Hello,

We spray greenhouse crops under contract and build our own field equipment. We need a ride-on spraying machine that runs on the heating pipes between the crop rows and can be walked along the concrete path to the next row. We would build 60 a year. Ours is a small sheet-metal and welding workshop, with no money for moulds or press tools. We want a solid middle-priced machine, neither the cheapest nor a showpiece.

The pipes are 51 mm across, 549 mm between centres. At the path their tops stand 54 mm above the concrete, and a bend of the same height joins them. Further in they lie on supports, clear of the ground. Rows are up to 65 m long with 1.1 m free between the plants, and the wires hang at 3.5 m. One person must be able to turn the empty machine round on a 2.5 m path.

Each row has a tap at the path that gives mixed liquid at 40 bar, and takes about 40 litres. Leaves on both sides need wetting from 1 m to 2.5 m above the floor, and the operator must also be able to spray by hand. Someone will catch the top on a wire, so it must take 100 N there without lasting harm.

The operator weighs up to 120 kg. He needs at least 45 m/min in the row, and no more than 35 m/min when he walks the machine. The seat should adjust by 120 mm without tools. If the supply is cut in the row, the machine must stop within 0.5 m and stay there, yet it must be possible to free it and push it without tools.

Our equipment is all 24 V. Keep the motors to 650 W together, for a four-hour shift and an overnight charge from 220 V, 50 Hz. Spray and washing water get everywhere. Our tail lift takes 400 kg.

---

The liquid decides the layout. A row takes 40 litres, so a tank for even four rows adds 160 kg to drive and brake, and needs a pump as well. The taps already give 40 bar. I therefore carry no tank and no pump, and trail a hose: 75 m of 10 x 16 hose for a 65 m row. The rest is a trolley with a spray mast at one end and a reel at the other. The mast leads into the row, and the rider faces the reel, which is the way he looks when he drives out again. Going in, he looks over his shoulder. Two 37.5 kg batteries sit low, ahead of the axle, and balance the reel behind it.

**Two grounds, one pair of wheels**

The machine needs wheels for pipes and wheels for concrete. Separate sets need a lift between them. At the path, though, the pipe tops stand at a fixed 54 mm, so I put both treads on one hub: a 200 mm tyre outside and a 92 mm steel tread inside. The radii differ by exactly 54 mm, and the machine rolls from one ground to the other without a step. The price is speed: the same motor setting goes 200/92 = 2.2 times as fast on concrete.

The bend between the pipes rules out inner flanges. The rail rollers carry theirs outside the pipes, with 6 mm of play to each side, and the chassis between the wheels stays 60 mm above the floor, 6 mm over the bend. Three rigid axles would rock, so the driven treads and front rollers are fixed, and two springs press the rear rollers down with about 300 N each. On the path four casters steady the machine. The rear pair is sprung too, so the tyres keep about 70% of the weight.

One person must swing it round. With a solid axle the tyres would scrub: 0.7 x 320 kg x 9.81 x 0.7 friction x 0.364 m = 560 N m, or about 630 N at the rear grips. A bought bevel differential removes that. It drives and brakes both wheels alike, so the wheel with less grip limits both.

Each half shaft is 25 mm thick and carries its tyre about 162 mm outside the outer bearing. With the rider aboard a tyre bears 0.7 x 440 x 9.81 / 2 = 1,510 N, which makes 245 N m, or 160 MPa, reversed at every turn. Mild steel leaves too little margin for that, so the shafts are quenched and tempered 42CrMo4.

The travel motor gives 400 W through 13.7:1 and a chain from 12 to 14 teeth: 16 N m and 187 rpm at the axle. On the pipes that is 348 N at 54 m/min. Rolling at 2% of 440 kg needs about 86 N. On concrete the tyres give 160 N, and 3% rolling takes 130 N with the rider, so there is little in hand there.

A spring-applied 2 N m brake on the motor gives 32 N m at the axle, or 696 N at the treads. If the treads grip, that stops 440 kg from 0.9 m/s in 0.26 m, plus the time the brake takes to fall in. A T-handle under the rear hem frees it through a cable and locks with a quarter turn. While it is out, a switch keeps both drives off.

**The hose and its pull**

The drum is 240 mm wide, so 14 turns lie side by side and five layers take 75 m. From the first layer to the last the hose's radius grows from 140 to about 204 mm. A reel at fixed speed would therefore tug or leave slack. I set the motor's current, and so the pull, and let the reel coast while paying out. The 250 W motor at 45:1 gives 27 N m. With the row's hose out, that is 193 N on the first layer. Dragging 65 m of full hose over the ground takes about 16.4 kg x 9.81 x 0.6 = 96 N. At 67 rpm even the first layer winds at 58 m/min, faster than the machine backs out. A friction limiter slips at 40 N m.

Wound hose squeezes its core. The sheet core is open on one side, so a spanner reaches the hose's end, and it can't carry hoop load. Ten 22 mm aluminium tie rods do. Five layers at the rated pull put at most 800 N x 14 x 0.62 = 6.9 kN on each, which gives about 200 MPa against a yield of 240. A whole hose wound on at the limiter's setting would overload them, so the current limit matters.

The hose enters through a swinging arm with four rollers. It turns 21 degrees each way at a reach of 322 mm, which sweeps 230 mm of the drum. The rider lays the hose by a short tail on the arm. A screw-driven layer would free his hand but adds a drive that spray and grit would get into.

**A spray bar that is its own pipe**

A frame with a separate pipe needs brackets at every nozzle. I use one 30 x 30 x 3 tube in stainless 304, 2,650 mm long, with welded bosses for 14 nozzles on seven levels. At 40 bar the flat walls see 128 MPa in bending and 16 in tension. With a 2 mm wall the bending alone is 338 MPa, beyond the steel's yield. Two clamps 600 mm apart hold the tube. A 100 N snag at the top, 1.5 m above the upper clamp, gives some 60 MPa. The clamps let the bar move 33 mm up and 62 mm down.

**Sheet, weld and lathe**

At 60 a year nothing pays for a mould. The chassis, mast and tower are mostly laser-cut S235, folded where needed and welded. Tabs on the 6 mm side plates locate the 8 mm deck frame. Welding moves things, so the bearing holes are drilled in line afterwards. Rail rollers are turned from nylon rod, the reel discs are spun, and motors, bearings, chains, casters and valves are bought.

Water decides the electrics. Drivers, charger, contactor and board sit in a welded aluminium box with a gland for each of its 12 cables and a gasket in the lid. The emergency stop drops contactor and brake together. The console's loom climbs one tower leg in a steel tube.

Assembly starts with the casters and the axle, which rises with its differential and bearings into open slots from below; the wheels go on later. Drives, electrics and batteries follow, then covers, tower, mast and seat. The link hoses go in after that, already crimped and tested, the long one through the right-hand hatch. Then the hatches close and the supply hose is wound on. For service, a hatch comes off with ten screws, and the travel chain lies behind a belly tray with four.

**What the brief gets**

- Pipes and bend: met, 6 mm clear.
- Row of 65 m: met, 75 m of hose.
- Width of 1.1 m: met, 0.91 m with a caster turned out and the corner lug.
- Wires at 3.5 m: met, 3.07 m with the bar raised, which leaves 0.43 m for the height of the pipes' supports.
- Turning on 2.5 m: met, the machine sweeps a circle of 2.2 m. Whoever pushes it has to step beside it where the path's edge is close.
- Leaves from 1 to 2.5 m: met in reach, with side-facing nozzles on both sides from 0.87 to 2.84 m. The pipes' supports lift them in the row, and the bar can be let down by 62 mm.
- Liquid at 40 bar: met. The bar's walls see 144 MPa against a yield of 205. A burst would hit the rider, so the nozzle bodies and tips are bought with a maker's rating of 60 bar and the hose ends with 80. The weakest bought part is the hand gun, at 50.
- 40 litres a row: to be tested. The long hose costs some of the 40 bar, and the gauge shows what is left. The loss has to be worked out and the tips sized to suit.
- Spraying by hand: met, with a gun on its own valve.
- Snag of 100 N: met. Its 60 MPa and the 144 from pressure, at right angles, make at most 182 against a yield of 205.
- Rider of 120 kg: met. Sitting 150 mm off centre, he puts 145 MPa in the seat stem at its slot and holes, against a yield of 235.
- Seat: met, 150 mm in 25 mm steps.
- Row speed: met, 54 m/min.
- Walking speed: met, 30 m/min from the grip buttons.
- Stop within 0.5 m and hold: to be tested, above all on wet pipes. A halt in 0.5 m takes 356 N at the treads before the brake's delay; if wet pipes give less, the treads need a rougher face.
- Pushing without tools: met for freeing it, by the T-handle. What the gears add to 63 N of rolling has to be measured.
- 24 V and 650 W: met, 400 + 250 W.
- Four-hour shift: to be tested. With travel at its rated current throughout and the reel half the time, 135 Ah x 0.8 / 27.5 A = 3.9 h, just short. Rolling on pipes needs only 86 of the 348 N, but the mean draw must prove under 27 A, or the batteries have to grow.
- Overnight charge: to be tested, about 10 h at 11 A plus the slow last part. If the night is shorter, the charger must be larger.
- Spray and washing water: to be tested. The charging socket's IP54 stops splashes, not jets, and the motors, main switch, breaker, emergency stop, potentiometers, display and lamp have no rating named. All must be specified for jets before release.
- 400 kg: not shown. The budget is 320 kg, but a full tally of the sheets could reach 370. It has to be made before release, and the first machine weighed.
- Building 60 a year without moulds or press tools: not shown. The treads' raised bars are embossed; without a supplier's stock tool they must become bought chequer plate.
- Middle price: not costed.

Some weak spots remain, and two of them can hurt the rider. Nothing senses the pipes, so a rider who uses the pedal on concrete can reach 118 m/min, and the brake then needs about 2.7 m. Before release the pedal must be held to 30 m/min from just before the tyres meet the concrete until the driven treads are back on the pipes. That need is missed. A sensor for the pipes alone could still allow full speed where they reach over the concrete, so that length has to be known before the sensors are chosen and placed. Nothing senses the row's end or an empty seat either; a released pedal is what stops the machine. Going in, the rider has his back to the far end, so before release the machine must also be made to sense the end of the pipes early enough to stop there, even on wet ones. That need is missed too. A sensor at the chassis' front edge would look only 135 mm past the front rollers' axle, which is too short: a dry stop takes 0.26 m even before the brake's delay is added. How much further it must look has to come from stops on wet pipes. The model still lacks this sensing and the pedal's limit on concrete.

design.py (build123d, millimetres) builds the pieces and their assembly, and ends with product, the parts list, where each made piece names the folder of its shop programs. Its other words: bodies: what moves as one, the first standing still; joins: how the copies of a body hold; joints: a tree, each at 0 in the pose drawn; after: joints that move first; holds_by: the pair that keeps a setting, or hand, or load; stops: copies that meet at the end of a range; couples: gears, screws, belts and cables; rolls: how it runs on the floor; springs: their two ends; cables: drawn only; order: each copy with the way it comes from, and how far; show: about six seconds of the product at work; along: threaded on before the wire is fixed; seat: steadied by a rider; in_place: wound, tied or threaded where it sits; carries: the load of its use; yearly: how many are made in a year; spec: the ratings, loads, sizes and flows of such a product; drives: what moves each axis; tools: tool points with their payload; unit: two parts of one bought reducer or screw. Part 1 of 5:

FILE: design.py
import math
from functools import cache

from build123d import *

# Ride-on pipe-rail sprayer. The mast is the front (-y), the reel the rear; the driven axle lies over the origin.

# ---- standard faces
RAIL_GAUGE, RAIL_D, RAIL_TOP = 549, 51, 54  # 51 mm heating pipe, 600 over the outsides; in the row it lies on supports, and tyres and casters hang clear
G12, G12_CORE, G12_PITCH, G14, G14_PITCH = 20.96, 19.25, 1.814, 13.16, 1.337  # ISO 228 G1/2 and G1/4
CHAIN_PITCH, ROLLER_D, TOOTH_W, LINK_H = 12.7, 8.5, 7.2, 11.8  # ISO 606 08B-1
CLEAR = {3: 3.4, 4: 4.5, 5: 5.5, 6: 6.6, 8: 9, 10: 11, 12: 13.5}  # ISO 273, medium
CLINCH = {4: 5.4, 5: 6.4, 6: 8.7}  # holes for self-clinching nuts
BEND_R = {2: 2, 3: 3, 5: 5}  # inside radius for each thickness
SKIN, SHEET, PLATE, HEAVY = 2, 3, 6, 8

# ---- body
FRONT, REAR, HALF = -765, 790, 400
DECK, SHOULDER, HEM = 344, 298, 78
KNEE = DECK - (HALF - SHOULDER)
END_FLAT, END_R, END_SWEEP, END_HEM = 275, 40, 33, 120
END_SCREWS = [(-160, 322), (160, 322), (-160, 262), (160, 262), (0, 258)]
NAME_W, NAME_H = 350, 94
COVER_IN, COVER_IN_TOWER = 160, 185
HATCH_FRONT, HATCH_REAR, SEAM, HATCH_TOP_X = 141, 342, 1, 210
BOW_YS, BOW_W, BOW_T, BOW_END = (HATCH_FRONT + 13, HATCH_REAR - 13), 40, 5, 165
SLOPE_SCREWS, SKIRT_SCREW_Z, HATCH_SCREW_Z = (36, 118), 195, 180
ARCH_BOW_Y, ARCH_BOW_W, ARCH_SCREWS = 6, 110, (-42, -12, 42)
WHEEL_ARCH_R, CASTER_ARCH_W, CASTER_ARCH_TOP = 112, 200, 143
POCKET_W, POCKET_H, POCKET_Z, POCKET_DEPTH = 176, 80, 175, 60
POCKET_SCREWS = [(x, POCKET_Z + z) for x in (-100, 100) for z in (-33, 33)]
ISOLATOR_X, INLET_X, FITTING_HOLE, FITTING_SCREWS, BREAKER_AT = 40, -52, 40, 52, (108, 240)
LUG_Y, LUG_Z, LUG_OUT, LUG_SCREWS = -688, 110, 60, (20, 36)
LUG_HALF, LUG_TAB, LUG_EYE, LUG_LIP = 17, (38, 52), 40, 14
TREAD_HALF, TREAD_T, TREAD_SCREW_X, TREAD_EDGE = 184, 4, 172, 11
FOAM_W, FOAM_T, FOAM_GAP = 10, 3, 2  # sealing strip under the treads and the box's lid
FRONT_TREAD, REAR_TREAD = (-658, -196), (-58, 376)
BAR_PITCH, BAR_L, BAR_W, BAR_H = 42, 30, 6, 1.5  # one raised bar in each square of the tread pattern

# ---- chassis
FRAME_HALF, FRAME_T, WEB_X, BULKHEAD_LOW = 222, 8, 180, 122
BELLY = RAIL_TOP + 6  # all that lies between the wheels passes over the bend that joins the pipes
FRAME_TOP = DECK - SKIN
FRAME_LOW = FRAME_TOP - FRAME_T
WEB_OUT = WEB_X + PLATE
UNDER = BELLY + SHEET
TAB_YS, TAB_L, TAB_PLAY = (-712, -128, 510), 40, 0.2  # the side plates' tabs in the deck frame
BATTERY_BAY, STRAP_BAY, DRIVE_BAY = (177, -634, -216), (20, -640, -210), (156, -45, 360)  # half width, from, to
WEB_WINDOWS = [(-735, -655, 160, 305), (-585, -465, 100, 295), (-420, -350, 110, 295), (-225, -145, 100, 295), (-115, -40, 160, 295), (365, 490, 205, 295),
               (685, 755, 165, 300)]
RIGHT_WINDOWS, LEFT_WINDOWS = [(85, 295, 82, 315), (565, 635, 190, 305)], [(85, 295, 90, 295)]
DECK_WINDOWS = [(-145, 85, -735, -665), (-177, 177, 390, 490), (-135, 177, 535, 750)]
FRONT_WINDOWS, REAR_WINDOW = [(-155, 155, 145, 235), (-135, 135, 278, 318)], (-135, 135, 278, 318)
CABLE_WINDOW, WALL_WINDOW, FLOOR_WINDOWS = (-30, 160, 255, 320), (25, 160, 142, 230), [(-165, -80, -78, 78), (105, 165, -78, 78)]
AXLE_SLOT, WINDOW_R, FILTER_HOLE, LOOM_HOLE, BREAKER_WINDOW = 28, 20, 40, 26, (40, 22)
BEAM_Y, BEAM_W, BEAM_H, INNER_X, INNER_SPAN, INNER_TOP = -105, 40, 60, 60, (-137, 75), 155  # box section and plates for the inner bearings
CASE_FRONT, CASE_REAR, CASE_TOP, CASE_SLOT, CASE_MOUTH = -80, 250, 184, 74, (76, 64, 10)
CHAIN_TRAY, CHAIN_TRAY_XS, SUNK_HOLE, SUNK_HEAD = (-66, 30, -125, 115), (-45, 15), 4.8, 8.96  # ISO 10642 M4, flush with the belly
PINION_CASE_REAR, CAP_TAB, CAP_SCREWS = 656, (562, 652, 160), [(577, 148), (637, 148)]
BEARER_W, BEARER_YS, BEARER_TOP = 30, (-5, 320), 235
MOTOR_FLOOR_TOP, MOTOR_FLOOR_L, EARTH_AT = UNDER + HEAVY, 196, (0, 150)
BATTERY_L, BATTERY_W, BATTERY_H, POST_H, POST_AT = 329, 181, 252, 20, (125, 60)  # 12 V 135 Ah block, BCI size GC12
TRAY_Y, TRAY_IN, TRAY_WALL, TRAY_TONGUE, TRAY_LIP, STRAP_W, STRAP_SCREWS = -425, 372, 70, 50, 25, 30, 404
TRAY_DRAINS, DRAIN_D, STRAP_T, STRAP_GAP = (180, 184), 100, 5, 3.5
BATTERY_PITCH, BUFFER, BLOCK_T = BATTERY_W + 2, (5, 320, 20), 14  # the batteries stand loose between the strips, and only the strap presses
POST_CLAMP_D, POST_CLAMP_H, CLAMP_EAR, LEAD_UP, BARREL, POST_FUSE_L = 28, 14, 27, 11, (11, 18, 32), 44  # barrel: diameter, from, to
BATTERY_Z = UNDER
BATTERY_TOP = BATTERY_Z + BATTERY_H

# ---- running gear
AXLE_Z, AXLE_D, AXLE_PLAY, AXLE_IN, AXLE_HALF = 100, 25, 0.05, 10, 356  # two half shafts
DIFF_D, DIFF_HALF, DIFF_NECK, DIFF_HUB, DIFF_KEY_X = 68, 42, 44, 38, 26  # the differential between them
TYRE_W, RIM_D, WHEEL_IN, WHEEL_OUT, RECESS_D, RECESS_SLOPE = 52, 140, 222, 390, 124, 6
TYRE_D, TYRE_SQUEEZE = 2 * AXLE_Z, 3  # as it runs under its load: the free tyre is TYRE_SQUEEZE higher all round
# Every flange runs outside the pipes, so that only treads roll over the bend that joins them.
TREAD_D = 2 * (AXLE_Z - RAIL_TOP)
RAIL_TREAD_IN, RAIL_TREAD_OUT, NOSE_D = 245, 300, 40  # from the rail tread a cone rises to the tyre's rim
WHEEL_KEY_X, WHEEL_KEY_L, KEY_L, KEY_SET, WHEEL_WASHER, WASHER_BORE = 318, 56, 20, 8, (44, 8), 10.5
KEYS = {16: (5, 5, 3), 25: (8, 7, 4)}  # DIN 6885: width, height, depth in the shaft
FLANGE_BOLTS, END_THREAD = 99, 25  # UCFL205; depth of the M10 end threads
SLEEVE_D, SLEEVE_BORE, SLEEVE_L, SLEEVE_HEAD, FITTED_HOLE = 15.9, 12.1, 13.5, (24, 2.5), 12.2  # sleeves and close holes fix the axle's height
IDLER_YS, IDLER_D, IDLER_FLANGE_D, IDLER_AXLE, IDLER_PLAY = (-630, 420), 90, 130, (20, 655), 0.3
IDLER_IN, IDLER_ROOT, IDLER_LIP, IDLER_OUT = 219, 292, 310, 327  # the flanges' cones leave 6 of play to each side
# On the rails the machine stands on its driven wheels and front rollers; two springs press the rear rollers down with 300 N each.
DROOP, AXLE_LIFT, SPRING_X, SADDLE_D, SADDLE_STEM, SADDLE_PLAY, SPRING_LUG = 4, 10, 160, 32, 19.7, 0.25, (44, 20)
SPRING_D, SPRING_WIRE, SPRING_COILS, SPRING_FREE, SPRING_L = 30, 4, 7, 70, 60
IDLER_ZS = (RAIL_TOP + IDLER_D / 2, RAIL_TOP + IDLER_D / 2 - DROOP)
SADDLE_TOP = SADDLE_D / 2 + SPRING_L + HEAVY
BALL_D, BALL_W, BALL_GRIP, IDLER_BORE, SPACER_D, SPACER_BORE, END_WASHER = 47, 14, 0.1, 40, 26, 20.5, (27, 4)  # bearing 6204
SPACER_L = (IDLER_OUT - WEB_OUT) / 2 - BALL_W
CASTER_X, CASTER_YS, CASTER_H, CASTER_D, CASTER_TRAIL, CASTER_STEM = 378, (-385, 600), 128, 100, 25, 25  # they swivel all round outside the pipes
# On the floor it stands on its tyres and front casters; two springs press the rear casters down with 175 N each. The tyres carry 70% of it.
CASTER_POST_D, CASTER_POST_L, CASTER_THREAD, CASTER_DROOP, CASTER_LIFT = 36, 48, 28, 3, 15
SLIDER_HEAD, SLIDER_PLAY, SLIDER_BUSH, SLIDER_FLANGE, STEM_BUSH = 29, 0.1, (30, 28, 12), (35, 1), (23, 20, 10)  # plain bushes, ISO 3547
CASTER_SPRING_D, CASTER_SPRING_WIRE, CASTER_SPRING_COILS, CASTER_SPRING_FREE, CASTER_SPRING_L = 27.5, 3, 7, 75, 53
CASTER_HOUSING_LOW, CASTER_HOUSING_TOP = CASTER_LIFT + SLIDER_FLANGE[1], SLIDER_HEAD + CASTER_SPRING_L + STEM_BUSH[2]
SLIDER_TOP = CASTER_HOUSING_TOP + CASTER_DROOP
CASTER_PAD, PAD_Z, PAD_OUT, PAD_MOUTH, WELD_PLAY = (60, 126), 160, 12, 30, 0.3
RIB_PITCH, RIB_TOP, RIB_TIP, RIB_WEB_FOOT, RIB_WEB_ANGLE = 117, 45, 190, 340, 53
HOSE_X, HOSE_Z, HOSE_BEND, RIB_HOLE = 250, 225, 50, 50  # a hose passes every hole on its way with both ends crimped on

# ---- drives
MOTOR_H, MOTOR_T, MOTOR_FOOT, MOTOR_SLOTS, MOTOR_PCD, MOTOR_SHAFT = 70, 5, (184, 90), (68, 30, 70), 65, 16
MOTOR_SPIGOT, MOTOR_L, CHAIN_GAP, HUB_L = 50, 240, 30, 20
TRAVEL_MOTOR_Y, TRAVEL_CHAIN_X, REEL_MOTOR_Z, REEL_CHAIN_X = 193, -32, 215, -165
MOTOR_NOSE, MOTOR_SLOT_L = (48, 36), 22
PINION_TEETH, AXLE_TEETH, REEL_TEETH = 12, 14, 30
BRAKE_D, BRAKE_L, MOTOR_LEAD, BRAKE_LEAD = 84, 32, (60, -150), (50, -242)  # the travel motor's brake, and where the two leads leave
LEVER_ANGLE, LEVER_PIVOT, LEVER_ARM, LEVER_SWING, ANCHOR_Z = 60, (48, -264), 36, 20, -210  # the brake's release lever and its cable's anchor
RELEASE_AT, RELEASE_STROKE, RELEASE_PLATE, RELEASE_T = (130, 705, 98), 12, (18, 160), 5  # the freewheel handle under the rear hem
SLIP_D, SLIP_SEAT, SLIP_ENDS, SLIP_SCREW = 68, 44, (-14, 38), -9  # the reel's torque limiter, from the chain's plane
TRAVEL_MOTOR_Z = MOTOR_FLOOR_TOP + MOTOR_H

# ---- mast: heights are over the deck, depths behind the column's face
MAST_Y, MAST_FOOT_T, MAST_FOOT_HALF = -742, 5, 189
COLUMN_HALF, COLUMN_TOP_HALF, COLUMN_DEPTH, COLUMN_KINK, COLUMN_TOP, BACK_LOW = 93, 38, 55, 736, 1206, 566
WING_SET, WING_CREASE, WING_HALF, WING_ANGLE, WING_TOP, WING_FLAT = 4, 157, 210, 55, 496, 45
WING_CURVE = [(356,), (232, 161), (442, 44)]
WING_CORNER = WING_SET + (WING_HALF - WING_CREASE) * math.tan(math.radians(WING_ANGLE))
WING_SLOT = (127, 444, 26, 50)
MAST_BOLTS = [(s * TREAD_SCREW_X, y) for s in (-1, 1) for y in (-8, 62)]
WING_SCREWS = [(s * 196, 425) for s in (-1, 1)]
BIN_W, BIN_DEPTH, BIN_H, BIN_Z = 180, 50, 82, 586
CLAMP_W, CLAMP_H, CLAMP_BOLTS, CLAMP_ZS, CLAMP_SPACER_D = 86, 40, 64, (589, 1189), 20
CLAMP_T, CLAMP_SEAT, SEAT_PLAY, CLAMP_NIP = 12, 3, 0.4, 0.7  # the plates squeeze the boom and stand so far off their spacers
CLAMP_BACK = CLAMP_T - CLAMP_SEAT
ARM_W, ARM_H, UPPER_ARM_H, UPPER_ARM_TIP = 40, 30, 33, 18
ARM_IN = COLUMN_DEPTH - SHEET  # the lower arm passes through the column's face to its back
TEE_AT, FILTER_AT = (-20, -33, 751), (132, 52)
SOCKET_D, SOCKET_UP, SOCKET_DOWN = 32, 15, 19  # the filter's boss passes through the mast's foot and the deck
VALVE_L, TAIL_L, TEE_ARM, ELBOW_ARMS, FILTER_H, GAUGE_Z = 48, 52, 30, (22, 20), 120, 70

# ---- boom
BOOM_Y, BOOM_Z, BOOM_L, BOOM, BOOM_WALL, BOOM_R = -1040, 380, 2650, 30, 3, 5
LEVELS, LEVEL_PITCH, FIRST_FRONT, FIRST_REAR, FEED_Z = 7, 405, 85, 30, 1445
BOSS_HOLE, FEED_HOLE, BOOM_FOOT_T, ARM_VENT = 8, 13, 10, (0, -20, -ARM_H / 2)
BOSS_D, BOSS_L, FEED_BOSS_D, FEED_BOSS_L, NOZZLE_OUT, NOZZLE_L = 20, 12, 28, 15, 22, 58
REAR_AIMS = (0, -1, 1, 1, 1, 1, 1)  # each level sprays to both sides; the lowest sprays upward
ARM_L, CLAMP_SPACER_L = MAST_Y - BOOM_Y - BOOM / 2 - CLAMP_BACK, BOOM - 2 * CLAMP_SEAT - CLAMP_NIP
BOOM_UP = DECK + CLAMP_ZS[0] - CLAMP_H / 2 - (BOOM_Z + FIRST_FRONT + LEVEL_PITCH + BOSS_D / 2)
BOOM_DOWN = DECK + CLAMP_ZS[1] + CLAMP_H / 2 - (BOOM_Z + FIRST_REAR + 3 * LEVEL_PITCH - BOSS_D / 2)

# ---- seat and pedal
SEAT_Y, SEAT_D, SEAT_T, SEAT_RISE = -128, 315, 52, 150
SEAT_FOOT_D, SEAT_BOLT_R, GUSSET = 130, 50, (44, 80, 4)
POST_D, POST_WALL, POST_L, STEM_D, STEM_L, STEM_SHOWN = 38, 2.5, 442, 32, 300, 6
PEG_DROP, PEG_SLOT, PEG_BOSS, SEAT_STEP, STEP_HOLE = 25, 6.6, (12, 8), 25, 8.5
PLUNGER_THREAD, PLUNGER_PIN, PLUNGER_STROKE = 26, 8, 8  # indexing plunger M16 x 1.5
SEAT_PLATE, PAD_SCREW_R, LOCK_DROP, LOCK_BOSS = (150, 8), 62, 50, (22, 27)
PEDAL_Y, PEDAL_W, PEDAL_L, PEDAL_SCREWS, PEDAL_PIVOT, PEDAL_TRAVEL, LEAD_AT = 205, 86, 124, 80, (-50, 26), 8.7, (125, -125)

# ---- tower: heights are over the deck, depths from the reel's axis
REEL_Y, REEL_Z = 592, 740
REEL_UP = REEL_Z - DECK
TOWER_HALF, TOWER_BACK, TOWER_TOP, LEG_FLANGE = 190, 190, 846, 40
TOWER_FOOT_HALF, TOWER_FOOT_FRONT, TOWER_FOOT_T, SILL_FRONT, SILL_TOP = 217, -212, 4, -200, 35
TOWER_BOLTS = [(s * 204, y) for s in (-1, 1) for y in (-195, -8, 179)]
PILLOW_H, PILLOW_X, PILLOW_BOLTS, PILLOW_FOOT = 43, 168, 121, 17  # UCP206
RIGHT_FLANGE, LEFT_LEG_FRONT, NOTCH_H, NOTCH_BACK = (146, 738), -117, 140, 75
UPPER_SWEEP, LOWER_SWEEP, LEG_WINDOW = [(-60, 832), (-7, 802), (13, 742)], [(10, 142), (-17, 68), (-85, SILL_TOP)], (24, 46)
LEG_COVER = (123, 266, 531)
LEG_COVER_SCREWS = [(y, z) for y in (-95, 108) for z in (281, 516)]
SIDE_BEARING_BOLTS, SIDE_BEARING_HOLE = 76, 60  # PFL205
ARCH_LOW, ARCH_TOP, ARCH_R, ARCH_NOTCH = 103, 832, 97, (60, 9)
ARCH_HOLES, ARCH_HOLE_Z, ARCH_SLOT = [(0, 34), (-50, 24), (50, 24), (-100, 15), (100, 15)], 67, (-170, 404, 18, 62)
ARCH_DRAIN, ARCH_PINHOLES = (5, 172, 5), [(158, 519), (172, 519)]
GRIP_X, GRIP_Z, GRIP_OUT, GRIP_TOP, GRIP_L, GRIP_TUBE, GRIP_BEND, GRIP_PLATE_T = 162, 797, 100, 985, 108, 25, 50, 6
GRIP_BOLTS, GRIP_PLATE = [(-35, 30), (8, 30), (6, -31)], [(-56, 43, 12), (22, 43, 8), (22, -44, 12), (-6, -44, 12)]
LOOM_AT, HOSE_AT, HOSE_HOLE, CHAIN_SLOT, GRIP_LEAD_Y, CONDUIT = (-168, 115), (160, 14), 36, (24, 104), 150, (22, 1.5)
GUARD_SLOT, GUARD_BACK, FILLER_H, FILLER_SCREWS = SLIP_D + 6, 90, 114, [(-82, REEL_UP + s * 47) for s in (-1, 1)]
BUTTON_THREAD, STRETCH = (22, 1, 14), 0.8  # M22 x 1; rubber grips are this much under their tubes

# ---- hood and console: from the hood's lower front edge
HOOD_Y, HOOD_HALF, HOOD_L, HOOD_H, HOOD_R, HOOD_OVER, HOOD_STEP = 430, 198, 360, 208, 88, 40, 30
HOOD_Z = DECK + TOWER_TOP
PANEL_LOW, PANEL_RISE, PANEL_BACK, PANEL_W, PANEL_H, PANEL_T = 55, 90, 46, 388, 92, 1.5
HOOD_SCREW_Z, HOOD_SIDE_SCREWS, HOOD_END_SCREW_X, TRAY_H, HOOD_EASE = 14, (36, 107, 306), 140, 28, 1
CONTROL_PITCH, CONTROL_V, STOP_U = 60, -3, 30
KNOB_US, SWITCH_US = [[STOP_U + s * k * CONTROL_PITCH for s in (-1, 1)] for k in (1, 2)]
DISPLAY_AT, DISPLAY_CUT, LAMP_AT = (-152, 18), (45, 26), (-152, -22)
STRIP_Y, STRIP_WAYS, STRIP_PITCH, STRIP_SCREWS = 155, 10, 20, 220

# ---- reel: along its axis
DISC_D, DISC_T, DRUM_HALF, DISC_RIM, DISH_X, DISH_RS = 650, 1.5, 120, 20, 88, (78, 100)
TIES, TIE_R, TIE_D, HUB_D, HUB_BOLT_R, COIL_R, HOSE_D = 10, 118, 22, 140, 55, 222, 16  # the tie rods carry the wound hose
CORE_START, CORE_ARC, CORE_FLAT, CORE_BEND, CORE_LIP, PORT_ANGLE = 14.5, 259, 2, 2, 11, 7  # the core is open over three bays of tie rods
SIGHT_SLOTS, SIGHT_R, SIGHT_FIRST, SIGHT_SLOT = 3, 225, 75, (40, 22)
SHAFT_MID, SHAFT_D, SHAFT_ENDS, SHAFT_BORE, OUTLET_X = 40, 30, (-216, 196), 13, 55
SWIVEL_OUT = 30
PORT_THREAD, PORT_DRILL, PORT_SEAT, SPOT_FACE, TIE_THREAD = 15, 20, 16, 30, 18

# ---- hose guide: from the hood's floor on the pivot
GUIDE_Y, GUIDE_SWING, GUIDE_DROP, GUIDE_TAIL, GUIDE_REACH, GUIDE_TUBE, GUIDE_BEND = 709, 21, 95, 110, 322, 27, 75
SPINDLE_D, SPINDLE_LOW, JOURNAL_D, JOURNAL_PLAY, END_FLOAT = 42, 120, 20, 0.25, 0.5
HOUSING_H, BUSH_D, BUSH_L, BUSH_FLANGE, HOUSING_SPIGOT = 60, 26, 20, (32, 3), 34
FINGER_W, FINGER_T, STOP_R, STOP_HEAD, PIVOT_PLATE = 26, 5, 70, 13, (130, 142)
BUSH_GRIP, ARM_PLAY, ROLLER_BORE = 0.1, 0.25, 6.2
CAGE_TOP, CAGE_IN, SHELF_L, SHELF_DROPS, CAGE_WINDOW = 214, 66, 50, (0, 68, 208), (40, 44)
GUIDE_ROLLER_D, UPRIGHT_X, LEVEL_Y, LEVEL_DROPS = 20, 20, 23, (96, 183)
ARM_COLLAR_D, ARM_COLLAR_L, ARM_IN_CAGE = 36, 16, 56

# ---- electrics box
BOX_HALF, BOX_FRONT, BOX_REAR, BOX_H, BOX_END_T, LID_H, PILLAR_X, WIRE_Z = 150, -25, 340, 95, 4, 14, 135, 305
BOX_FLOOR = BEARER_TOP + SKIN
LID_Z = BEARER_TOP + BOX_H + FOAM_GAP
PILLAR_L = LID_Z - BOX_FLOOR
FRONT_ENTRIES, REAR_ENTRIES, ENTRY_D = (120, 70, -119), range(120, -121, -30), 16
CHARGER_AT, CHARGER_SCREWS, FUSE_AT, FUSE_SCREWS = (-10, 60), 216, (120, 175), 76
CONTACTOR_AT, CONTACTOR_SCREWS, DRIVER_ATS, DRIVER_SCREWS = (85, 282), 70, ((55, 185), (-25, 185)), 118
BOARD_AT, BOARD_SIZE, BOARD_SCREWS, STANDOFF_L = (-105, 215), (76, 180, 1.6), (66, 170), 10
BOARD_PLUGS = {"J1": (-14, 81), "J2": (-31, 42), "J3": (-14, -81), "J4": (12, 81), "J5": (12, -81), "J6": (31, 22), "J7": (31, -22), "J8": (31, 58)}

X, Y, Z = Vector(1, 0, 0), Vector(0, 1, 0), Vector(0, 0, 1)
CUT = Mode.SUBTRACT


# ================================================================ features
def tan(angle):
    return math.tan(math.radians(angle))


def polar(r, angle):
    return r * math.cos(math.radians(angle)), r * math.sin(math.radians(angle))


def corners(w, h):
    return [(a * w / 2, b * h / 2) for a in (-1, 1) for b in (-1, 1)]


def outline(points):
    """A face through points (u, v). A third number rounds that corner; "arc" marks a point in the middle of an arc."""
    spots, runs = [Vector(*p[:2]) for p in points], []
    for k, p in enumerate(points):
        here, before, after = spots[k], spots[k - 1], spots[(k + 1) % len(spots)]
        if len(p) == 2 or not p[2]:
            runs.append([here])
        elif p[2] == "arc":
            runs.append([before, here, after])
        else:
            a, b = (before - here).normalized(), (after - here).normalized()
            half = math.radians(a.get_angle(b)) / 2
            runs.append([here + a * p[2] / math.tan(half), here + (a + b).normalized() * (p[2] / math.sin(half) - p[2]), here + b * p[2] / math.tan(half)])
    edges = []
    for run, following in zip(runs, runs[1:] + runs[:1]):
        if len(run) == 3:
            edges.append(Edge.make_three_point_arc(*run))
        if (following[0] - run[-1]).length > 1e-6:
            edges.append(Edge.make_line(run[-1], following[0]))
    return Face(Wire(edges))


def curve(points):
    return [points[0], (*points[1], "arc"), points[2]]


def mirrored(points):
    """The right half of an outline, followed by its left half."""
    return [*points, *[(-p[0], *p[1:]) for p in reversed(points)]]


def window(u0, u1, v0, v1, r=0):
    return outline([(u0, v0, r), (u1, v0, r), (u1, v1, r), (u0, v1, r)])


def strip(points, t, r):
    """The section of a sheet t thick that lies to the left of a line of points, with inside radius r or a point's own."""
    spots, near, far = [Vector(*p[:2]) for p in points], [], []
    ways = [(b - a).normalized() for a, b in zip(spots, spots[1:])]
    for k, (p, here) in enumerate(zip(points, spots)):
        a, b = ways[max(k - 1, 0)], ways[min(k, len(ways) - 1)]
        there = here + Z.cross(a + b) * (t / (1 + a.dot(b)))
        inside, turn = p[2] if len(p) > 2 else r, a.cross(b).Z
        radii = (0, 0) if abs(turn) < 1e-9 else (inside + t, inside) if turn > 0 else (inside, inside + t)
        near.append((here.X, here.Y, radii[0]))
        far.append((there.X, there.Y, radii[1]))
    return outline(near + far[::-1])


def flange(sheet, a, b, angle, t, length=0, r=None):
    """Folds the sheet that lies on a plane at its edge a to b, the free side on the left. Gives the flange's plane: u along the edge, v outward."""
    r, way = r or BEND_R[t], (Vector(*b) - Vector(*a)).normalized()
    u0, u1 = Vector(*a).dot(way), Vector(*b).dot(way)
    edge = Plane(sheet.from_local_coords(Vector(*a) - way * u0), x_dir=sheet.x_dir * way.X + sheet.y_dir * way.Y, z_dir=sheet.z_dir)
    centre, about = edge.from_local_coords((0, 0, t + r if angle > 0 else -r)), edge.x_dir * math.copysign(1, angle)
    end = Face(Wire.make_polygon([edge.from_local_coords(p) for p in ((u0, 0, 0), (u1, 0, 0), (u1, 0, t), (u0, 0, t))]))
    revolve(end, Axis(centre, about), abs(angle))
    swing = Axis((0, 0, 0), about)
    leg = Plane(centre + (edge.origin - centre).rotate(swing, abs(angle)), x_dir=edge.x_dir, z_dir=edge.z_dir.rotate(swing, abs(angle)))
    if length:
        pad(leg, window(u0, u1, 0, length), t)
    return leg


def pad(plane, face, amount, mode=Mode.ADD):
    with BuildSketch(plane) as sketch:
        add(face)
    extrude(sketch.sketch, amount, dir=plane.z_dir, mode=mode)


def holes(plane, points, d, depth=10):
    """Holes at points of a plane, depth to either side of it."""
    with Locations(*[plane.location * Pos(*p) for p in points]):
        Hole(d / 2, depth)


def rod(d, start, end, plane=Plane.XY, at=((0, 0),), mode=Mode.ADD):
    with BuildSketch(plane.offset(start)) as sketch:
        with Locations(*at):
            Circle(d / 2)
    extrude(sketch.sketch, end - start, dir=plane.z_dir, mode=mode)


def hexagon(flats, start, end, plane=Plane.XY, mode=Mode.ADD):
    with BuildSketch(plane.offset(start)) as sketch:
        RegularPolygon(flats / 2, 6, major_radius=False)
    extrude(sketch.sketch, end - start, dir=plane.z_dir, mode=mode)


def block(w, h, start, end, at=(0, 0), r=0, mode=Mode.ADD):
    pad(Plane.XY.offset(start), window(at[0] - w / 2, at[0] + w / 2, at[1] - h / 2, at[1] + h / 2, r), end - start, mode)


def lathe(points, mode=Mode.ADD):
    """Revolves an outline of (radius, z) about z."""
    with BuildSketch(Plane.XZ) as sketch:
        add(outline(points))
    revolve(sketch.sketch, Axis.Z, mode=mode)


def keyseat(d, z, length):
    """A DIN 6885 A seat on the +x side of a shaft along z."""
    w, h, depth = KEYS[d]
    with BuildSketch(Plane.YZ.offset(d / 2 - depth)) as sketch:
        with Locations((0, z)):
            SlotOverall(length, w, rotation=90)
    extrude(sketch.sketch, h, dir=X, mode=CUT)


def keyway_top(d):
    return d / 2 + KEYS[d][1] - KEYS[d][2] + 0.3


def keyway(d, start, end):
    block(keyway_top(d), KEYS[d][0], start, end, at=(keyway_top(d) / 2, 0), mode=CUT)


def slope_plane(side=1):
    """The outside of a cover's slope: u along the machine, v down the slope from the shoulder."""
    return Plane((side * SHOULDER, 0, DECK), x_dir=-Y * side, z_dir=(side, 0, 1))


def panel_plane():
    """The middle of the hood's sloping face, in the hood's coordinates."""
    return Plane((0, PANEL_BACK / 2, PANEL_LOW + PANEL_RISE / 2), x_dir=X, z_dir=(0, -PANEL_RISE, PANEL_BACK))


# ================================================================ chassis: one MIG weldment, drilled and tapped after welding
FRAME_FRONT, FRAME_REAR = FRONT + SKIN, REAR - SKIN
TREAD_SCREWS = [(s * TREAD_SCREW_X, y) for a, b in (FRONT_TREAD, REAR_TREAD) for y in (a + TREAD_EDGE, b - TREAD_EDGE) for s in (-1, 1)]
HATCH_Y = (HATCH_FRONT + HATCH_REAR) / 2
HATCH_TOP_YS = (BOW_YS[0], HATCH_Y, BOW_YS[1])
HATCH_TOP_SCREWS = [(s * HATCH_TOP_X, y) for s in (1, -1) for y in HATCH_TOP_YS]
SEAT_BOLTS = [polar(SEAT_BOLT_R, 45 + 90 * k) for k in range(4)]
FOOT_SCREWS = [(s * MOTOR_SLOTS[0], z) for s in (-1, 1) for z in MOTOR_SLOTS[1:]]
DECK_M8 = [(x, MAST_Y + y) for x, y in MAST_BOLTS] + [(x, REEL_Y + y) for x, y in TOWER_BOLTS]
DECK_M6 = [(x, MAST_Y + y) for x, y in WING_SCREWS]


def make_deck_frame():
    with BuildPart() as part:
        with BuildSketch():
            add(window(-FRAME_HALF, FRAME_HALF, FRAME_FRONT, FRAME_REAR, 4))
            for half, start, end in (BATTERY_BAY, STRAP_BAY, DRIVE_BAY):
                add(window(-half, half, start, end, 4), mode=CUT)
            for sizes in DECK_WINDOWS:
                add(window(*sizes, WINDOW_R), mode=CUT)
            with Locations((REEL_CHAIN_X, REEL_Y)):
                RectangleRounded(*CHAIN_SLOT, 5, mode=CUT)
            with Locations(*[(s * (WEB_OUT + (TAB_PLAY - FRAME_T) / 2), y) for y in TAB_YS for s in (-1, 1)]):
                Rectangle(FRAME_T, TAB_L + TAB_PLAY, mode=CUT)
        extrude(amount=FRAME_T)
        holes(Plane.XY, DECK_M8 + [(x, SEAT_Y + y) for x, y in SEAT_BOLTS], 8)
        holes(Plane.XY, DECK_M6, 6)
        holes(Plane.XY, TREAD_SCREWS + HATCH_TOP_SCREWS, 5)
        holes(Plane.XY, [LEAD_AT], 16)  # M16 x 1.5 gland
        holes(Plane.XY, [(FILTER_AT[0], MAST_Y + FILTER_AT[1])], FILTER_HOLE)
        holes(Plane.XY, [(LOOM_AT[0], REEL_Y + LOOM_AT[1])], LOOM_HOLE)
    return part.part


def bearing_seat():
    """The half shaft comes up the slot; the bolts' holes are drilled in line through all four plates."""
    pad(Plane.YZ, outline([(-AXLE_SLOT / 2, 0), (AXLE_SLOT / 2, 0), (AXLE_SLOT / 2, AXLE_Z), (0, AXLE_Z + AXLE_SLOT / 2, "arc"), (-AXLE_SLOT / 2, AXLE_Z)]),
        PLATE, CUT)
    holes(Plane.YZ, [(s * FLANGE_BOLTS / 2, AXLE_Z) for s in (-1, 1)], FITTED_HOLE)


def side_plate(windows):
    front, rear, rise, d = FRAME_FRONT + PLATE, FRAME_REAR - PLATE, BULKHEAD_LOW - BELLY, IDLER_AXLE[0]
    with BuildSketch(Plane.YZ) as sketch:
        add(outline([(front, FRAME_LOW), (front, BULKHEAD_LOW), (IDLER_YS[0] - 20, BELLY, 20), (IDLER_YS[1] + 50, BELLY, 20),
                     (IDLER_YS[1] + 50 + rise, BULKHEAD_LOW, 20), (rear, BULKHEAD_LOW), (rear, FRAME_LOW)]))
        with Locations(*[(y, FRAME_LOW) for y in TAB_YS]):
            Rectangle(TAB_L, 2 * (FRAME_T - 1))
        for sizes in WEB_WINDOWS + windows:
            add(window(*sizes, WINDOW_R), mode=CUT)
        with Locations((IDLER_YS[1], IDLER_ZS[1] + (AXLE_LIFT - 1) / 2)):
            SlotOverall(d + AXLE_LIFT + 1, d + IDLER_PLAY, rotation=90, mode=CUT)  # its top ends the rear axle's lift
        with Locations((IDLER_YS[1], IDLER_ZS[1] + SADDLE_TOP - HEAVY / 2)):
            Rectangle(SPRING_LUG[1] + TAB_PLAY, HEAVY + TAB_PLAY, mode=CUT)
    extrude(sketch.sketch, PLATE)
    bearing_seat()
    holes(Plane.YZ, [(IDLER_YS[0], IDLER_ZS[0])], d + IDLER_PLAY)


def make_side_plate_right():
    with BuildPart() as part:
        side_plate(RIGHT_WINDOWS)
    return part.part


def make_side_plate_left():
    """Is the outer wall of the reel pinion's case."""
    with BuildPart() as part:
        side_plate(LEFT_WINDOWS)
        holes(Plane.YZ, CAP_SCREWS, 6)
    return part.part


def make_spring_lug():
    """Takes a spring's upper end, and guides its saddle."""
    (half, tab), wall = [w / 2 for w in SPRING_LUG], WEB_X - SPRING_X
    with BuildPart() as part:
        with BuildSketch():
            add(outline([(-half, -half, 10), (wall, -half), (wall, -tab), (wall + PLATE, -tab), (wall + PLATE, tab), (wall, tab),
                         (wall, half), (-half, half, 10)]))
        extrude(amount=HEAVY)
        holes(Plane.XY, [(0, 0)], IDLER_AXLE[0])
    return part.part


MOTOR_FLOOR_FRONT = TRAVEL_MOTOR_Y - MOTOR_FLOOR_L / 2
BELLY_SCREWS = [(x, y) for y in (BEAM_Y, MOTOR_FLOOR_FRONT + 10) for x in CHAIN_TRAY_XS]


def make_axle_beam():
    """Carries the inner bearings, which the wheels' load pushes down."""
    with BuildPart() as part:
        with BuildSketch(Plane.YZ):
            RectangleRounded(BEAM_W, BEAM_H, 2 * SHEET)
            RectangleRounded(BEAM_W - 2 * SHEET, BEAM_H - 2 * SHEET, SHEET, mode=CUT)
        extrude(amount=WEB_X, both=True)
        holes(Plane.XY.offset(-BEAM_H / 2), [(x, 0) for x in CHAIN_TRAY_XS], 4, 5)
    return part.part


def inner_plate(rear):
    """Straddles the beam; rear is its outline behind the axle."""
    front, half, top = INNER_SPAN[0], (BEAM_W + TAB_PLAY) / 2, UNDER + BEAM_H
    pad(Plane.YZ, outline([(front, INNER_TOP, WINDOW_R), (front, UNDER), (BEAM_Y - half, UNDER), (BEAM_Y - half, top, SHEET), (BEAM_Y + half, top, SHEET),
                           (BEAM_Y + half, UNDER), *rear]), PLATE)
    bearing_seat()


def make_inner_plate_right():
    with BuildPart() as part:
        inner_plate([(INNER_SPAN[1], UNDER), (INNER_SPAN[1], INNER_TOP, WINDOW_R)])
    return part.part


def make_inner_plate_left():
    """Is also the outer wall of the travel chain's case."""
    with BuildPart() as part:
        inner_plate([(MOTOR_FLOOR_FRONT, UNDER), (MOTOR_FLOOR_FRONT, MOTOR_FLOOR_TOP), (CASE_REAR, MOTOR_FLOOR_TOP), (CASE_REAR, CASE_TOP, 4),
                     (CASE_FRONT, CASE_TOP)])
    return part.part


# Each case stands 0.5 off its motor's bracket, which shuts the mouth that the pinion comes through.
CASE_X, PINION_CASE_X = [x + CHAIN_GAP - MOTOR_T - 0.5 for x in (TRAVEL_CHAIN_X, REEL_CHAIN_X)]
MOTOR_WALL_Y = REEL_Y - MOTOR_H


def make_chain_case():
    sheet, bend = Plane.YZ.offset(CASE_X - SKIN), 2 * SKIN
    front, rear, low, top = CASE_FRONT + bend, CASE_REAR - bend, MOTOR_FLOOR_TOP, CASE_TOP - bend
    with BuildPart() as part:
        with BuildSketch(sheet):
            add(window(front, rear, low, top))
            with Locations((0, AXLE_Z / 2)):
                SlotCenterToCenter(AXLE_Z, CASE_SLOT, rotation=90, mode=CUT)
            with Locations((TRAVEL_MOTOR_Y, TRAVEL_MOTOR_Z)):
                RectangleRounded(*CASE_MOUTH, mode=CUT)
        extrude(amount=SKIN)
        for a, b in (((front, low), (front, top - 1)), ((front + 1, top), (rear - 1, top)), ((rear, top - 1), (rear, low))):
            flange(sheet, a, b, -90, SKIN, INNER_X + CASE_X - bend)
    return part.part


def make_chain_tray(sunk=True):
    """Shuts the travel chain's case from below; with it off, the chain can be changed."""
    with BuildPart() as part:
        pad(Plane.XY, window(*CHAIN_TRAY, 6), SHEET)
        if sunk:
            with Locations(*[Location((x, y, 0), (180, 0, 0)) for x, y in BELLY_SCREWS]):
                CounterSinkHole(SUNK_HOLE / 2, SUNK_HEAD / 2, 2 * SHEET, 90)
    return part.part


def make_pinion_case():
    sheet, rear = Plane.YZ.offset(PINION_CASE_X - SKIN), PINION_CASE_REAR - 2 * SKIN
    with BuildPart() as part:
        with BuildSketch(sheet):
            add(window(MOTOR_WALL_Y, rear, BULKHEAD_LOW, FRAME_LOW))
            with Locations((REEL_Y, REEL_MOTOR_Z)):
                RectangleRounded(*CASE_MOUTH, rotation=90, mode=CUT)
        extrude(amount=SKIN)
        flange(sheet, (rear, FRAME_LOW), (rear, BULKHEAD_LOW), -90, SKIN, WEB_X + PINION_CASE_X - 2 * SKIN)
    return part.part


def make_pinion_cap():
    """Shuts the reel pinion's case from below."""
    sheet, (start, end, top), edge, near = Plane.XY.offset(BULKHEAD_LOW - 2 * SKIN), CAP_TAB, SKIN - WEB_OUT, 1 - WEB_X
    with BuildPart() as part:
        pad(sheet, outline([(near, MOTOR_WALL_Y), (PINION_CASE_X, MOTOR_WALL_Y), (PINION_CASE_X, PINION_CASE_REAR), (near, PINION_CASE_REAR), (near, end),
                            (edge, end), (edge, start), (near, start)]), SKIN)
        flange(sheet, (edge, start), (edge, end), 90, SKIN, top - BULKHEAD_LOW)
        holes(Plane.YZ.offset(-WEB_OUT), CAP_SCREWS, CLEAR[6], 5)
    return part.part


def make_front_bulkhead():
    with BuildPart() as part:
        with BuildSketch(Plane.XZ):
            add(window(-WEB_OUT, WEB_OUT, BULKHEAD_LOW, FRAME_LOW))
            for sizes in FRONT_WINDOWS:
                add(window(*sizes, WINDOW_R / 2), mode=CUT)
        extrude(amount=PLATE)
        holes(Plane.XZ, END_SCREWS, 6)
    return part.part


def make_rear_bulkhead():
    with BuildPart() as part:
        with BuildSketch(Plane.XZ):
            add(window(-WEB_OUT, WEB_OUT, BULKHEAD_LOW, FRAME_LOW))
            with Locations((0, POCKET_Z)):
                RectangleRounded(POCKET_W, POCKET_H, 3, mode=CUT)
            with Locations(BREAKER_AT):
                RectangleRounded(*BREAKER_WINDOW, 3, mode=CUT)
            add(window(*REAR_WINDOW, WINDOW_R / 2), mode=CUT)
        extrude(amount=PLATE)
        holes(Plane.XZ, END_SCREWS + POCKET_SCREWS, 6)
    return part.part


def make_motor_wall():
    face_x = REEL_CHAIN_X + CHAIN_GAP
    with BuildPart() as part:
        with BuildSketch(Plane.XZ):
            add(window(-WEB_X, WEB_X, BULKHEAD_LOW, FRAME_LOW))
            for sizes in (CABLE_WINDOW, WALL_WINDOW):
                add(window(*sizes, WINDOW_R / 2), mode=CUT)
        extrude(amount=HEAVY)
        holes(Plane.XZ, [(face_x + b, REEL_MOTOR_Z + a) for a, b in FOOT_SCREWS], 8)
        holes(Plane.XZ, [EARTH_AT], 6)
    return part.part


def make_motor_floor():
    face_x = TRAVEL_CHAIN_X + CHAIN_GAP
    with BuildPart() as part:
        with BuildSketch():
            Rectangle(2 * WEB_X, MOTOR_FLOOR_L)
            for sizes in FLOOR_WINDOWS:
                add(window(*sizes, WINDOW_R), mode=CUT)
        extrude(amount=HEAVY)
        holes(Plane.XY, [(face_x + b, a) for a, b in FOOT_SCREWS], 8)
        holes(Plane.XY, [(x, y - TRAVEL_MOTOR_Y) for x, y in BELLY_SCREWS[2:]], 4)
    return part.part


def make_bearer():
    with BuildPart() as part:
        block(2 * WEB_X, BEARER_W, 0, PLATE)
        holes(Plane.XY, [(-PILLAR_X, 0), (PILLAR_X, 0)], 5)
    return part.part


def make_battery_tray():
    """Low walls, each with a tongue that rises to the strap; the cables pass well clear of them."""
    wall, top = TRAY_IN / 2 + SHEET, BATTERY_H + STRAP_GAP
    with BuildPart() as part:
        with BuildSketch(Plane.YZ):
            add(strip([(-wall - TRAY_LIP, top), (-wall, top), (-wall, 0), (wall, 0), (wall, top), (wall + TRAY_LIP, top)], SHEET, BEND_R[SHEET]))
        extrude(amount=WEB_X, both=True)
        holes(Plane.XY, corners(*TRAY_DRAINS), DRAIN_D)
        for start, end in ((TRAY_TONGUE / 2, 2 * WEB_X), (-2 * WEB_X, -TRAY_TONGUE / 2)):
            pad(Plane.XZ.offset(-TRAY_IN), window(start, end, TRAY_WALL, 2 * top, WINDOW_R), 2 * TRAY_IN, CUT)
        holes(Plane.XY.offset(top), [(0, -STRAP_SCREWS / 2), (0, STRAP_SCREWS / 2)], CLINCH[6])
    return part.part


def make_battery_strap():
    with BuildPart() as part:
        with BuildSketch():
            RectangleRounded(STRAP_W, STRAP_SCREWS + 20, 4)
        extrude(amount=STRAP_T)
        holes(Plane.XY, [(0, -STRAP_SCREWS / 2), (0, STRAP_SCREWS / 2)], CLEAR[6])
    return part.part


def make_outrigger():
    """Two of these hold each caster's pad in their notches; they reach up to the deck frame, which sets their height and takes the moment."""
    length, seat = CASTER_X + PAD_OUT - WEB_OUT, PAD_Z + HEAVY
    notch = length - CASTER_PAD[0]
    with BuildPart() as part:
        with BuildSketch(Plane.XZ):
            add(outline([(0, CASTER_H), (notch, PAD_Z), (notch, seat), (length, seat), (length, RIB_TIP), (RIB_TOP, FRAME_LOW), (0, FRAME_LOW)]))
        extrude(amount=SHEET / 2, both=True)
        holes(Plane.XZ, [(HOSE_X - WEB_OUT, HOSE_Z)], RIB_HOLE)
    return part.part


def make_outrigger_web():
    """Closes two ribs to a channel, from the pad up to the deck frame, and takes the caster's knocks along the machine."""
    run, rise = polar(1, RIB_WEB_ANGLE)
    with BuildPart() as part:
        pad(Plane.XY, window(-(FRAME_LOW - PAD_Z - HEAVY - SKIN * run) / rise, 0, (SHEET - RIB_PITCH) / 2, (RIB_PITCH - SHEET) / 2), SKIN)
    return part.part


def make_caster_pad():
    """Its seat is open toward the skirt, which passes close by the post."""
    with BuildPart() as part:
        block(*CASTER_PAD, 0, HEAVY, at=(PAD_OUT - CASTER_PAD[0] / 2, 0))
        holes(Plane.XY, [(0, 0)], CASTER_POST_D + WELD_PLAY)
        block(PAD_OUT, PAD_MOUTH, 0, HEAVY, at=(PAD_OUT / 2, 0), mode=CUT)
    return part.part


def make_caster_post():
    """Takes a front caster's stem."""
    r = CASTER_POST_D / 2
    with BuildPart() as part:
        lathe([(0, 0), (r - 1, 0), (r, 1), (r, CASTER_POST_L - 1), (r - 1, CASTER_POST_L), (0, CASTER_POST_L)])
        tapped(Plane((0, 0, 0), z_dir=-Z), 12, CASTER_THREAD)
    return part.part


def make_caster_housing():
    """Guides a rear caster's slider in two bushes; the spring bears on the step between their seats."""
    r, wide, narrow, low, top = CASTER_POST_D / 2, SLIDER_BUSH[0] / 2, STEM_BUSH[0] / 2, CASTER_HOUSING_LOW, CASTER_HOUSING_TOP
    step = top - STEM_BUSH[2]
    with BuildPart() as part:
        lathe([(wide + 0.5, low), (r - 0.5, low), (r, low + 0.5), (r, top - 0.5), (r - 0.5, top), (narrow + 0.5, top), (narrow, top - 0.5), (narrow, step),
               (wide, step), (wide, low + 0.5)])
    return part.part


def make_tread_packer():
    """Carries the rear tread beside a hatch, so that the hatch lifts off alone."""
    with BuildPart() as part:
        block(TREAD_HALF - COVER_IN, HATCH_REAR - HATCH_FRONT, 0, SKIN)
    return part.part


def make_release_bracket():
    """Hangs on the right side plate, and holds the freewheel handle."""
    (half, top), wall = RELEASE_PLATE, WEB_X - RELEASE_AT[0]
    with BuildPart() as part:
        with BuildSketch():
            add(outline([(-half, -half, 8), (half, -half, 8), (wall, BULKHEAD_LOW - RELEASE_AT[2]), (wall, top - RELEASE_AT[2]), (-half, half, 8)]))
        extrude(amount=RELEASE_T)
        holes(Plane.XY, [(0, 0)], 10.5)
    return part.part


def bow(width, end):
    """A strap under the side cover, from the deck frame's edge down the slope."""
    inset = SKIN * tan(22.5)
    line = [(FRAME_HALF, FRAME_TOP), (SHOULDER - inset, FRAME_TOP), *end]
    with BuildSketch(Plane.XZ) as sketch:
        add(strip(line[::-1], BOW_T, BEND_R[BOW_T]))
    extrude(sketch.sketch, width / 2, both=True)


def make_hatch_bow():
    with BuildPart() as part:
        bow(BOW_W, [(HALF - SKIN, KNEE - SKIN * tan(22.5)), (HALF - SKIN, BOW_END)])
        holes(slope_plane(), [(0, v) for v in SLOPE_SCREWS], 5)
        holes(Plane.YZ.offset(HALF), [(0, SKIRT_SCREW_Z)], 5)
    return part.part


def make_arch_bow():
    with BuildPart() as part:
        bow(ARCH_BOW_W, [(SHOULDER - SKIN * tan(22.5) + 60, FRAME_TOP - 60)])
        holes(slope_plane(), [(u, SLOPE_SCREWS[0]) for u in sorted({s * u for u in ARCH_SCREWS for s in (-1, 1)})], 5)
    return part.part


def make_hatch_rail():
    with BuildPart() as part:
        with BuildSketch(Plane.YZ):
            Rectangle(BOW_YS[1] - BOW_YS[0] - BOW_W, 2 * (HATCH_SCREW_Z - BOW_END))
        extrude(amount=BOW_T)
        holes(Plane.YZ, [(0, 0)], 5)
    return part.part

def pan(w, h, depth, t, angle=90):
    """A floor w x h over its walls, with four walls folded to depth; the corners stay open."""
    bend = BEND_R[t] + t
    a, b = w / 2 - bend, h / 2 - bend
    block(2 * a, 2 * b, 0, t)
    for start, end in (((-a + 1, b), (a - 1, b)), ((a, b - 1), (a, -b + 1)), ((a - 1, -b), (-a + 1, -b)), ((-a, -b + 1), (-a, b - 1))):
        flange(Plane.XY, start, end, angle, t, depth - bend)


def make_rear_pocket():
    with BuildPart() as part:
        pan(POCKET_W + 2 * SKIN, POCKET_H + 2 * SKIN, POCKET_DEPTH, SKIN)
        holes(Plane.XY, [(ISOLATOR_X, 0), (INLET_X, 0)], FITTING_HOLE)
        holes(Plane.XY, [(x + s * FITTING_SCREWS / 2, 0) for x in (ISOLATOR_X, INLET_X) for s in (-1, 1)], CLINCH[4])
    return part.part


# ================================================================ body: each end plate is welded to its two side covers
def end_plate():
    """Flat in the middle, swept back at both corners; the outside lies in y = 0 and the sweep runs to +y."""
    sheet = Plane.XZ.offset(-SKIN)
    length = (HALF - END_FLAT - polar(END_R + SKIN, END_SWEEP)[1]) / polar(1, END_SWEEP)[0]
    pad(sheet, window(-END_FLAT, END_FLAT, END_HEM, DECK), SKIN)
    for s in (1, -1):
        wing = flange(sheet, *[(s * END_FLAT, DECK), (s * END_FLAT, END_HEM)][::s], -END_SWEEP, SKIN, r=END_R)
        pad(wing, outline([(-s * DECK, 0), (-s * END_HEM, 0), (-s * HEM, length), (-s * KNEE, length)]), SKIN)
    holes(sheet, END_SCREWS, CLEAR[6])


def make_front_plate():
    with BuildPart() as part:
        end_plate()
    return part.part


def make_rear_plate():
    with BuildPart() as part:
        end_plate()
        with BuildSketch(Plane.XZ):
            with Locations((0, POCKET_Z)):
                RectangleRounded(POCKET_W, POCKET_H, 3)
        extrude(amount=-SKIN, mode=CUT)
        holes(Plane.XZ, POCKET_SCREWS, CLEAR[6])
        holes(Plane.XZ, [(-BREAKER_AT[0], BREAKER_AT[1])], 12.5)
    return part.part


def make_name_plate():
    with BuildPart() as part:
        with BuildSketch(Plane.XZ):
            add(window(-NAME_W / 2, NAME_W / 2, DECK - 2 - NAME_H, DECK - 2, 3))
        extrude(amount=SKIN)
        holes(Plane.XZ, END_SCREWS, CLEAR[6])
    return part.part


def swept(x):
    """How far the inside of an end plate lies behind its flat outside, at x."""
    run, rise = polar(END_R, END_SWEEP)[::-1]
    if x <= END_FLAT + run:
        return END_R + SKIN - math.sqrt(END_R**2 - max(x - END_FLAT, 0) ** 2)
    return END_R + SKIN - rise + (x - END_FLAT - run) * tan(END_SWEEP)


def cover(inner, start, end):
    """A right-hand cover: top flange with the inner edge given, slope and skirt. start and end: y, or None where it meets an end plate."""
    back = (BEND_R[SKIN] + SKIN) * tan(22.5)
    edge, slope = SHOULDER - back, (HALF - SHOULDER) * math.sqrt(2) - 2 * back
    fronts, rears = [[y if y else base + s * swept(x) for x in (SHOULDER + back, HALF - SKIN / 2)] for y, base, s in ((start, FRONT, 1), (end, REAR, -1))]
    nose = [] if start else [(END_FLAT, FRAME_FRONT)]
    tail = [] if end else [(END_FLAT, FRAME_REAR)]
    top = Plane.XY.offset(FRAME_TOP)
    pad(top, outline([*inner, *tail, (edge, rears[0]), (edge, fronts[0]), *nose]), SKIN)
    upper = flange(top, (edge, rears[0]), (edge, fronts[0]), -45, SKIN)
    pad(upper, outline([(-rears[0], 0), (-fronts[0], 0), (-fronts[1], slope), (-rears[1], slope)]), SKIN)
    flange(upper, (-rears[1], slope), (-fronts[1], slope), -45, SKIN, KNEE - back - HEM)


def caster_arch(y):
    half = CASTER_ARCH_W / 2
    pad(Plane.YZ.offset(HALF - 5), outline([(y - half, HEM), (y, CASTER_ARCH_TOP, "arc"), (y + half, HEM)]), 10, CUT)


def deck_holes(start, end):
    for points, size in ((DECK_M8, 8), (DECK_M6, 6), (TREAD_SCREWS, 5)):
        if mine := [p for p in points if p[0] > 0 and start < p[1] < end]:
            holes(Plane.XY.offset(DECK), mine, CLEAR[size])


def front_cover():
    end, bay = HATCH_FRONT - SEAM, BATTERY_BAY[0] + 2
    cover([(COVER_IN, FRAME_FRONT), (COVER_IN, BATTERY_BAY[1]), (bay, BATTERY_BAY[1], 3), (bay, BATTERY_BAY[2], 3), (COVER_IN, BATTERY_BAY[2]),
           (COVER_IN, end)], None, end)
    caster_arch(CASTER_YS[0])
    r = WHEEL_ARCH_R
    pad(Plane.YZ.offset(HALF - 5), outline([(-r, 0), (-r, AXLE_Z), (0, AXLE_Z + r, "arc"), (r, AXLE_Z), (r, 0)]), 10, CUT)
    holes(slope_plane(), [(-ARCH_BOW_Y - y, SLOPE_SCREWS[0]) for y in ARCH_SCREWS], CLEAR[5])
    deck_holes(FRONT, end)


def rear_cover():
    start, step = HATCH_REAR + SEAM, REAR_TREAD[1] + 4
    cover([(COVER_IN, start), (COVER_IN, step), (COVER_IN_TOWER, step, 3), (COVER_IN_TOWER, FRAME_REAR)], start, None)
    caster_arch(CASTER_YS[1])
    deck_holes(start, REAR)


def make_front_cover_right():
    with BuildPart() as part:
        front_cover()
    return part.part


def make_front_cover_left():
    with BuildPart() as part:
        front_cover()
        holes(Plane.YZ.offset(HALF), [(LUG_Y + y, LUG_Z) for y in LUG_SCREWS], CLEAR[5])
        mirror(about=Plane.YZ, mode=Mode.REPLACE)
    return part.part


def make_rear_cover_right():
    with BuildPart() as part:
        rear_cover()
    return part.part


def make_rear_cover_left():
    with BuildPart() as part:
        rear_cover()
        mirror(about=Plane.YZ, mode=Mode.REPLACE)
    return part.part


def make_hatch():
    half, pitch = (HATCH_REAR - HATCH_FRONT) / 2, (BOW_YS[1] - BOW_YS[0]) / 2
    with BuildPart() as part:
        cover([(TREAD_HALF + SEAM, -half), (TREAD_HALF + SEAM, half)], -half, half)
        holes(Plane.XY.offset(DECK), [(HATCH_TOP_X, y - HATCH_Y) for y in HATCH_TOP_YS], CLEAR[5])
        holes(slope_plane(), [(u, v) for u in (-pitch, pitch) for v in SLOPE_SCREWS], CLEAR[5])
        holes(Plane.YZ.offset(HALF), [(-pitch, SKIRT_SCREW_Z), (pitch, SKIRT_SCREW_Z), (0, HATCH_SCREW_Z)], CLEAR[5])
    return part.part


def make_corner_lug():
    bend, sheet, h, (out, down) = 2 * SHEET, Plane.XZ.offset(-SHEET), LUG_HALF, LUG_TAB
    with BuildPart() as part:
        with BuildSketch(sheet):
            add(outline([(-bend, h), (bend - LUG_OUT, h), (bend - LUG_OUT, -h), (-out, -h), (-out, -down, 4), (-bend - 2, -down, 4), (-bend - 2, -h),
                         (-bend, -h)]))
        extrude(amount=SHEET)
        flange(sheet, (-bend, h), (-bend, -h), -90, SHEET, LUG_SCREWS[1] + 10 - bend)
        flange(sheet, (bend - LUG_OUT, -h), (bend - LUG_OUT, h), 90, SHEET, LUG_LIP)
        holes(sheet, [(-LUG_EYE, 0)], CLEAR[8])
        holes(Plane.YZ, [(y, 0) for y in LUG_SCREWS], CLEAR[5], 5)
    return part.part


def tread_bars(span, bare=0):
    """Places and angles of the raised bars; a patch as long as bare stays flat under the pedal."""
    rows, columns, middle = int((span[1] - span[0] - 2 * TREAD_EDGE) // BAR_PITCH), int(2 * (TREAD_SCREW_X - 4) // BAR_PITCH), sum(span) / 2
    bars = [((i - (columns - 1) / 2) * BAR_PITCH, (j - (rows - 1) / 2) * BAR_PITCH, 45 if (i + j) % 2 else -45) for j in range(rows) for i in range(columns)]
    return [b for b in bars if not (bare and abs(b[0]) < PEDAL_W / 2 + 15 and abs(b[1] + middle - PEDAL_Y) < bare / 2 + 15)]


def tread(span, bare=0):
    length = span[1] - span[0]
    block(2 * TREAD_HALF, length, 0, TREAD_T)
    with BuildPart() as bar:
        with BuildSketch():
            SlotOverall(BAR_L + 2 * BAR_H, BAR_W + 2 * BAR_H)
        extrude(amount=BAR_H, taper=45)
    for z, mode in ((TREAD_T, Mode.ADD), (0, CUT)):
        with Locations(*[Location((x, y, z), angle) for x, y, angle in tread_bars(span, bare)]):
            add(bar.part, mode=mode)
    holes(Plane.XY, corners(2 * TREAD_SCREW_X, length - 2 * TREAD_EDGE), CLEAR[5])


def make_front_tread():
    with BuildPart() as part:
        tread(FRONT_TREAD)
    return part.part


def make_rear_tread():
    with BuildPart() as part:
        tread(REAR_TREAD, PEDAL_L)
        holes(Plane.XY, [(0, PEDAL_Y - sum(REAR_TREAD) / 2 + s * PEDAL_SCREWS / 2) for s in (-1, 1)], CLEAR[5])
    return part.part


# ================================================================ running gear and drives
def shaft_ends(d, half, thread, depth):
    """A bar along z with broken edges and a tapped hole in each end."""
    r = d / 2
    lathe([(0, -half), (r - 1, -half), (r, 1 - half), (r, half - 1), (r - 1, half), (0, half)])
    for s in (-1, 1):
        tapped(Plane((0, 0, s * half), z_dir=Z * s), thread, depth)


def tapped(plane, d, depth):
    """A blind thread: the major diameter to its depth, and the tapping drill 5 further."""
    rod(d, -depth, 0, plane, mode=CUT)
    rod({8: 6.8, 10: 8.5, 12: 10.2}[d], -depth - 5, 0, plane, mode=CUT)


def make_axle():
    """One half shaft, keyed into the differential and its wheel; z is the distance from the machine's middle."""
    r = (AXLE_D - AXLE_PLAY) / 2
    with BuildPart() as part:
        lathe([(0, AXLE_IN), (r - 1, AXLE_IN), (r, AXLE_IN + 1), (r, AXLE_HALF - 1), (r - 1, AXLE_HALF), (0, AXLE_HALF)])
        tapped(Plane.XY.offset(AXLE_HALF), 10, END_THREAD)
        keyseat(AXLE_D, WHEEL_KEY_X, WHEEL_KEY_L)
        keyseat(AXLE_D, DIFF_KEY_X, KEY_L)
    return part.part
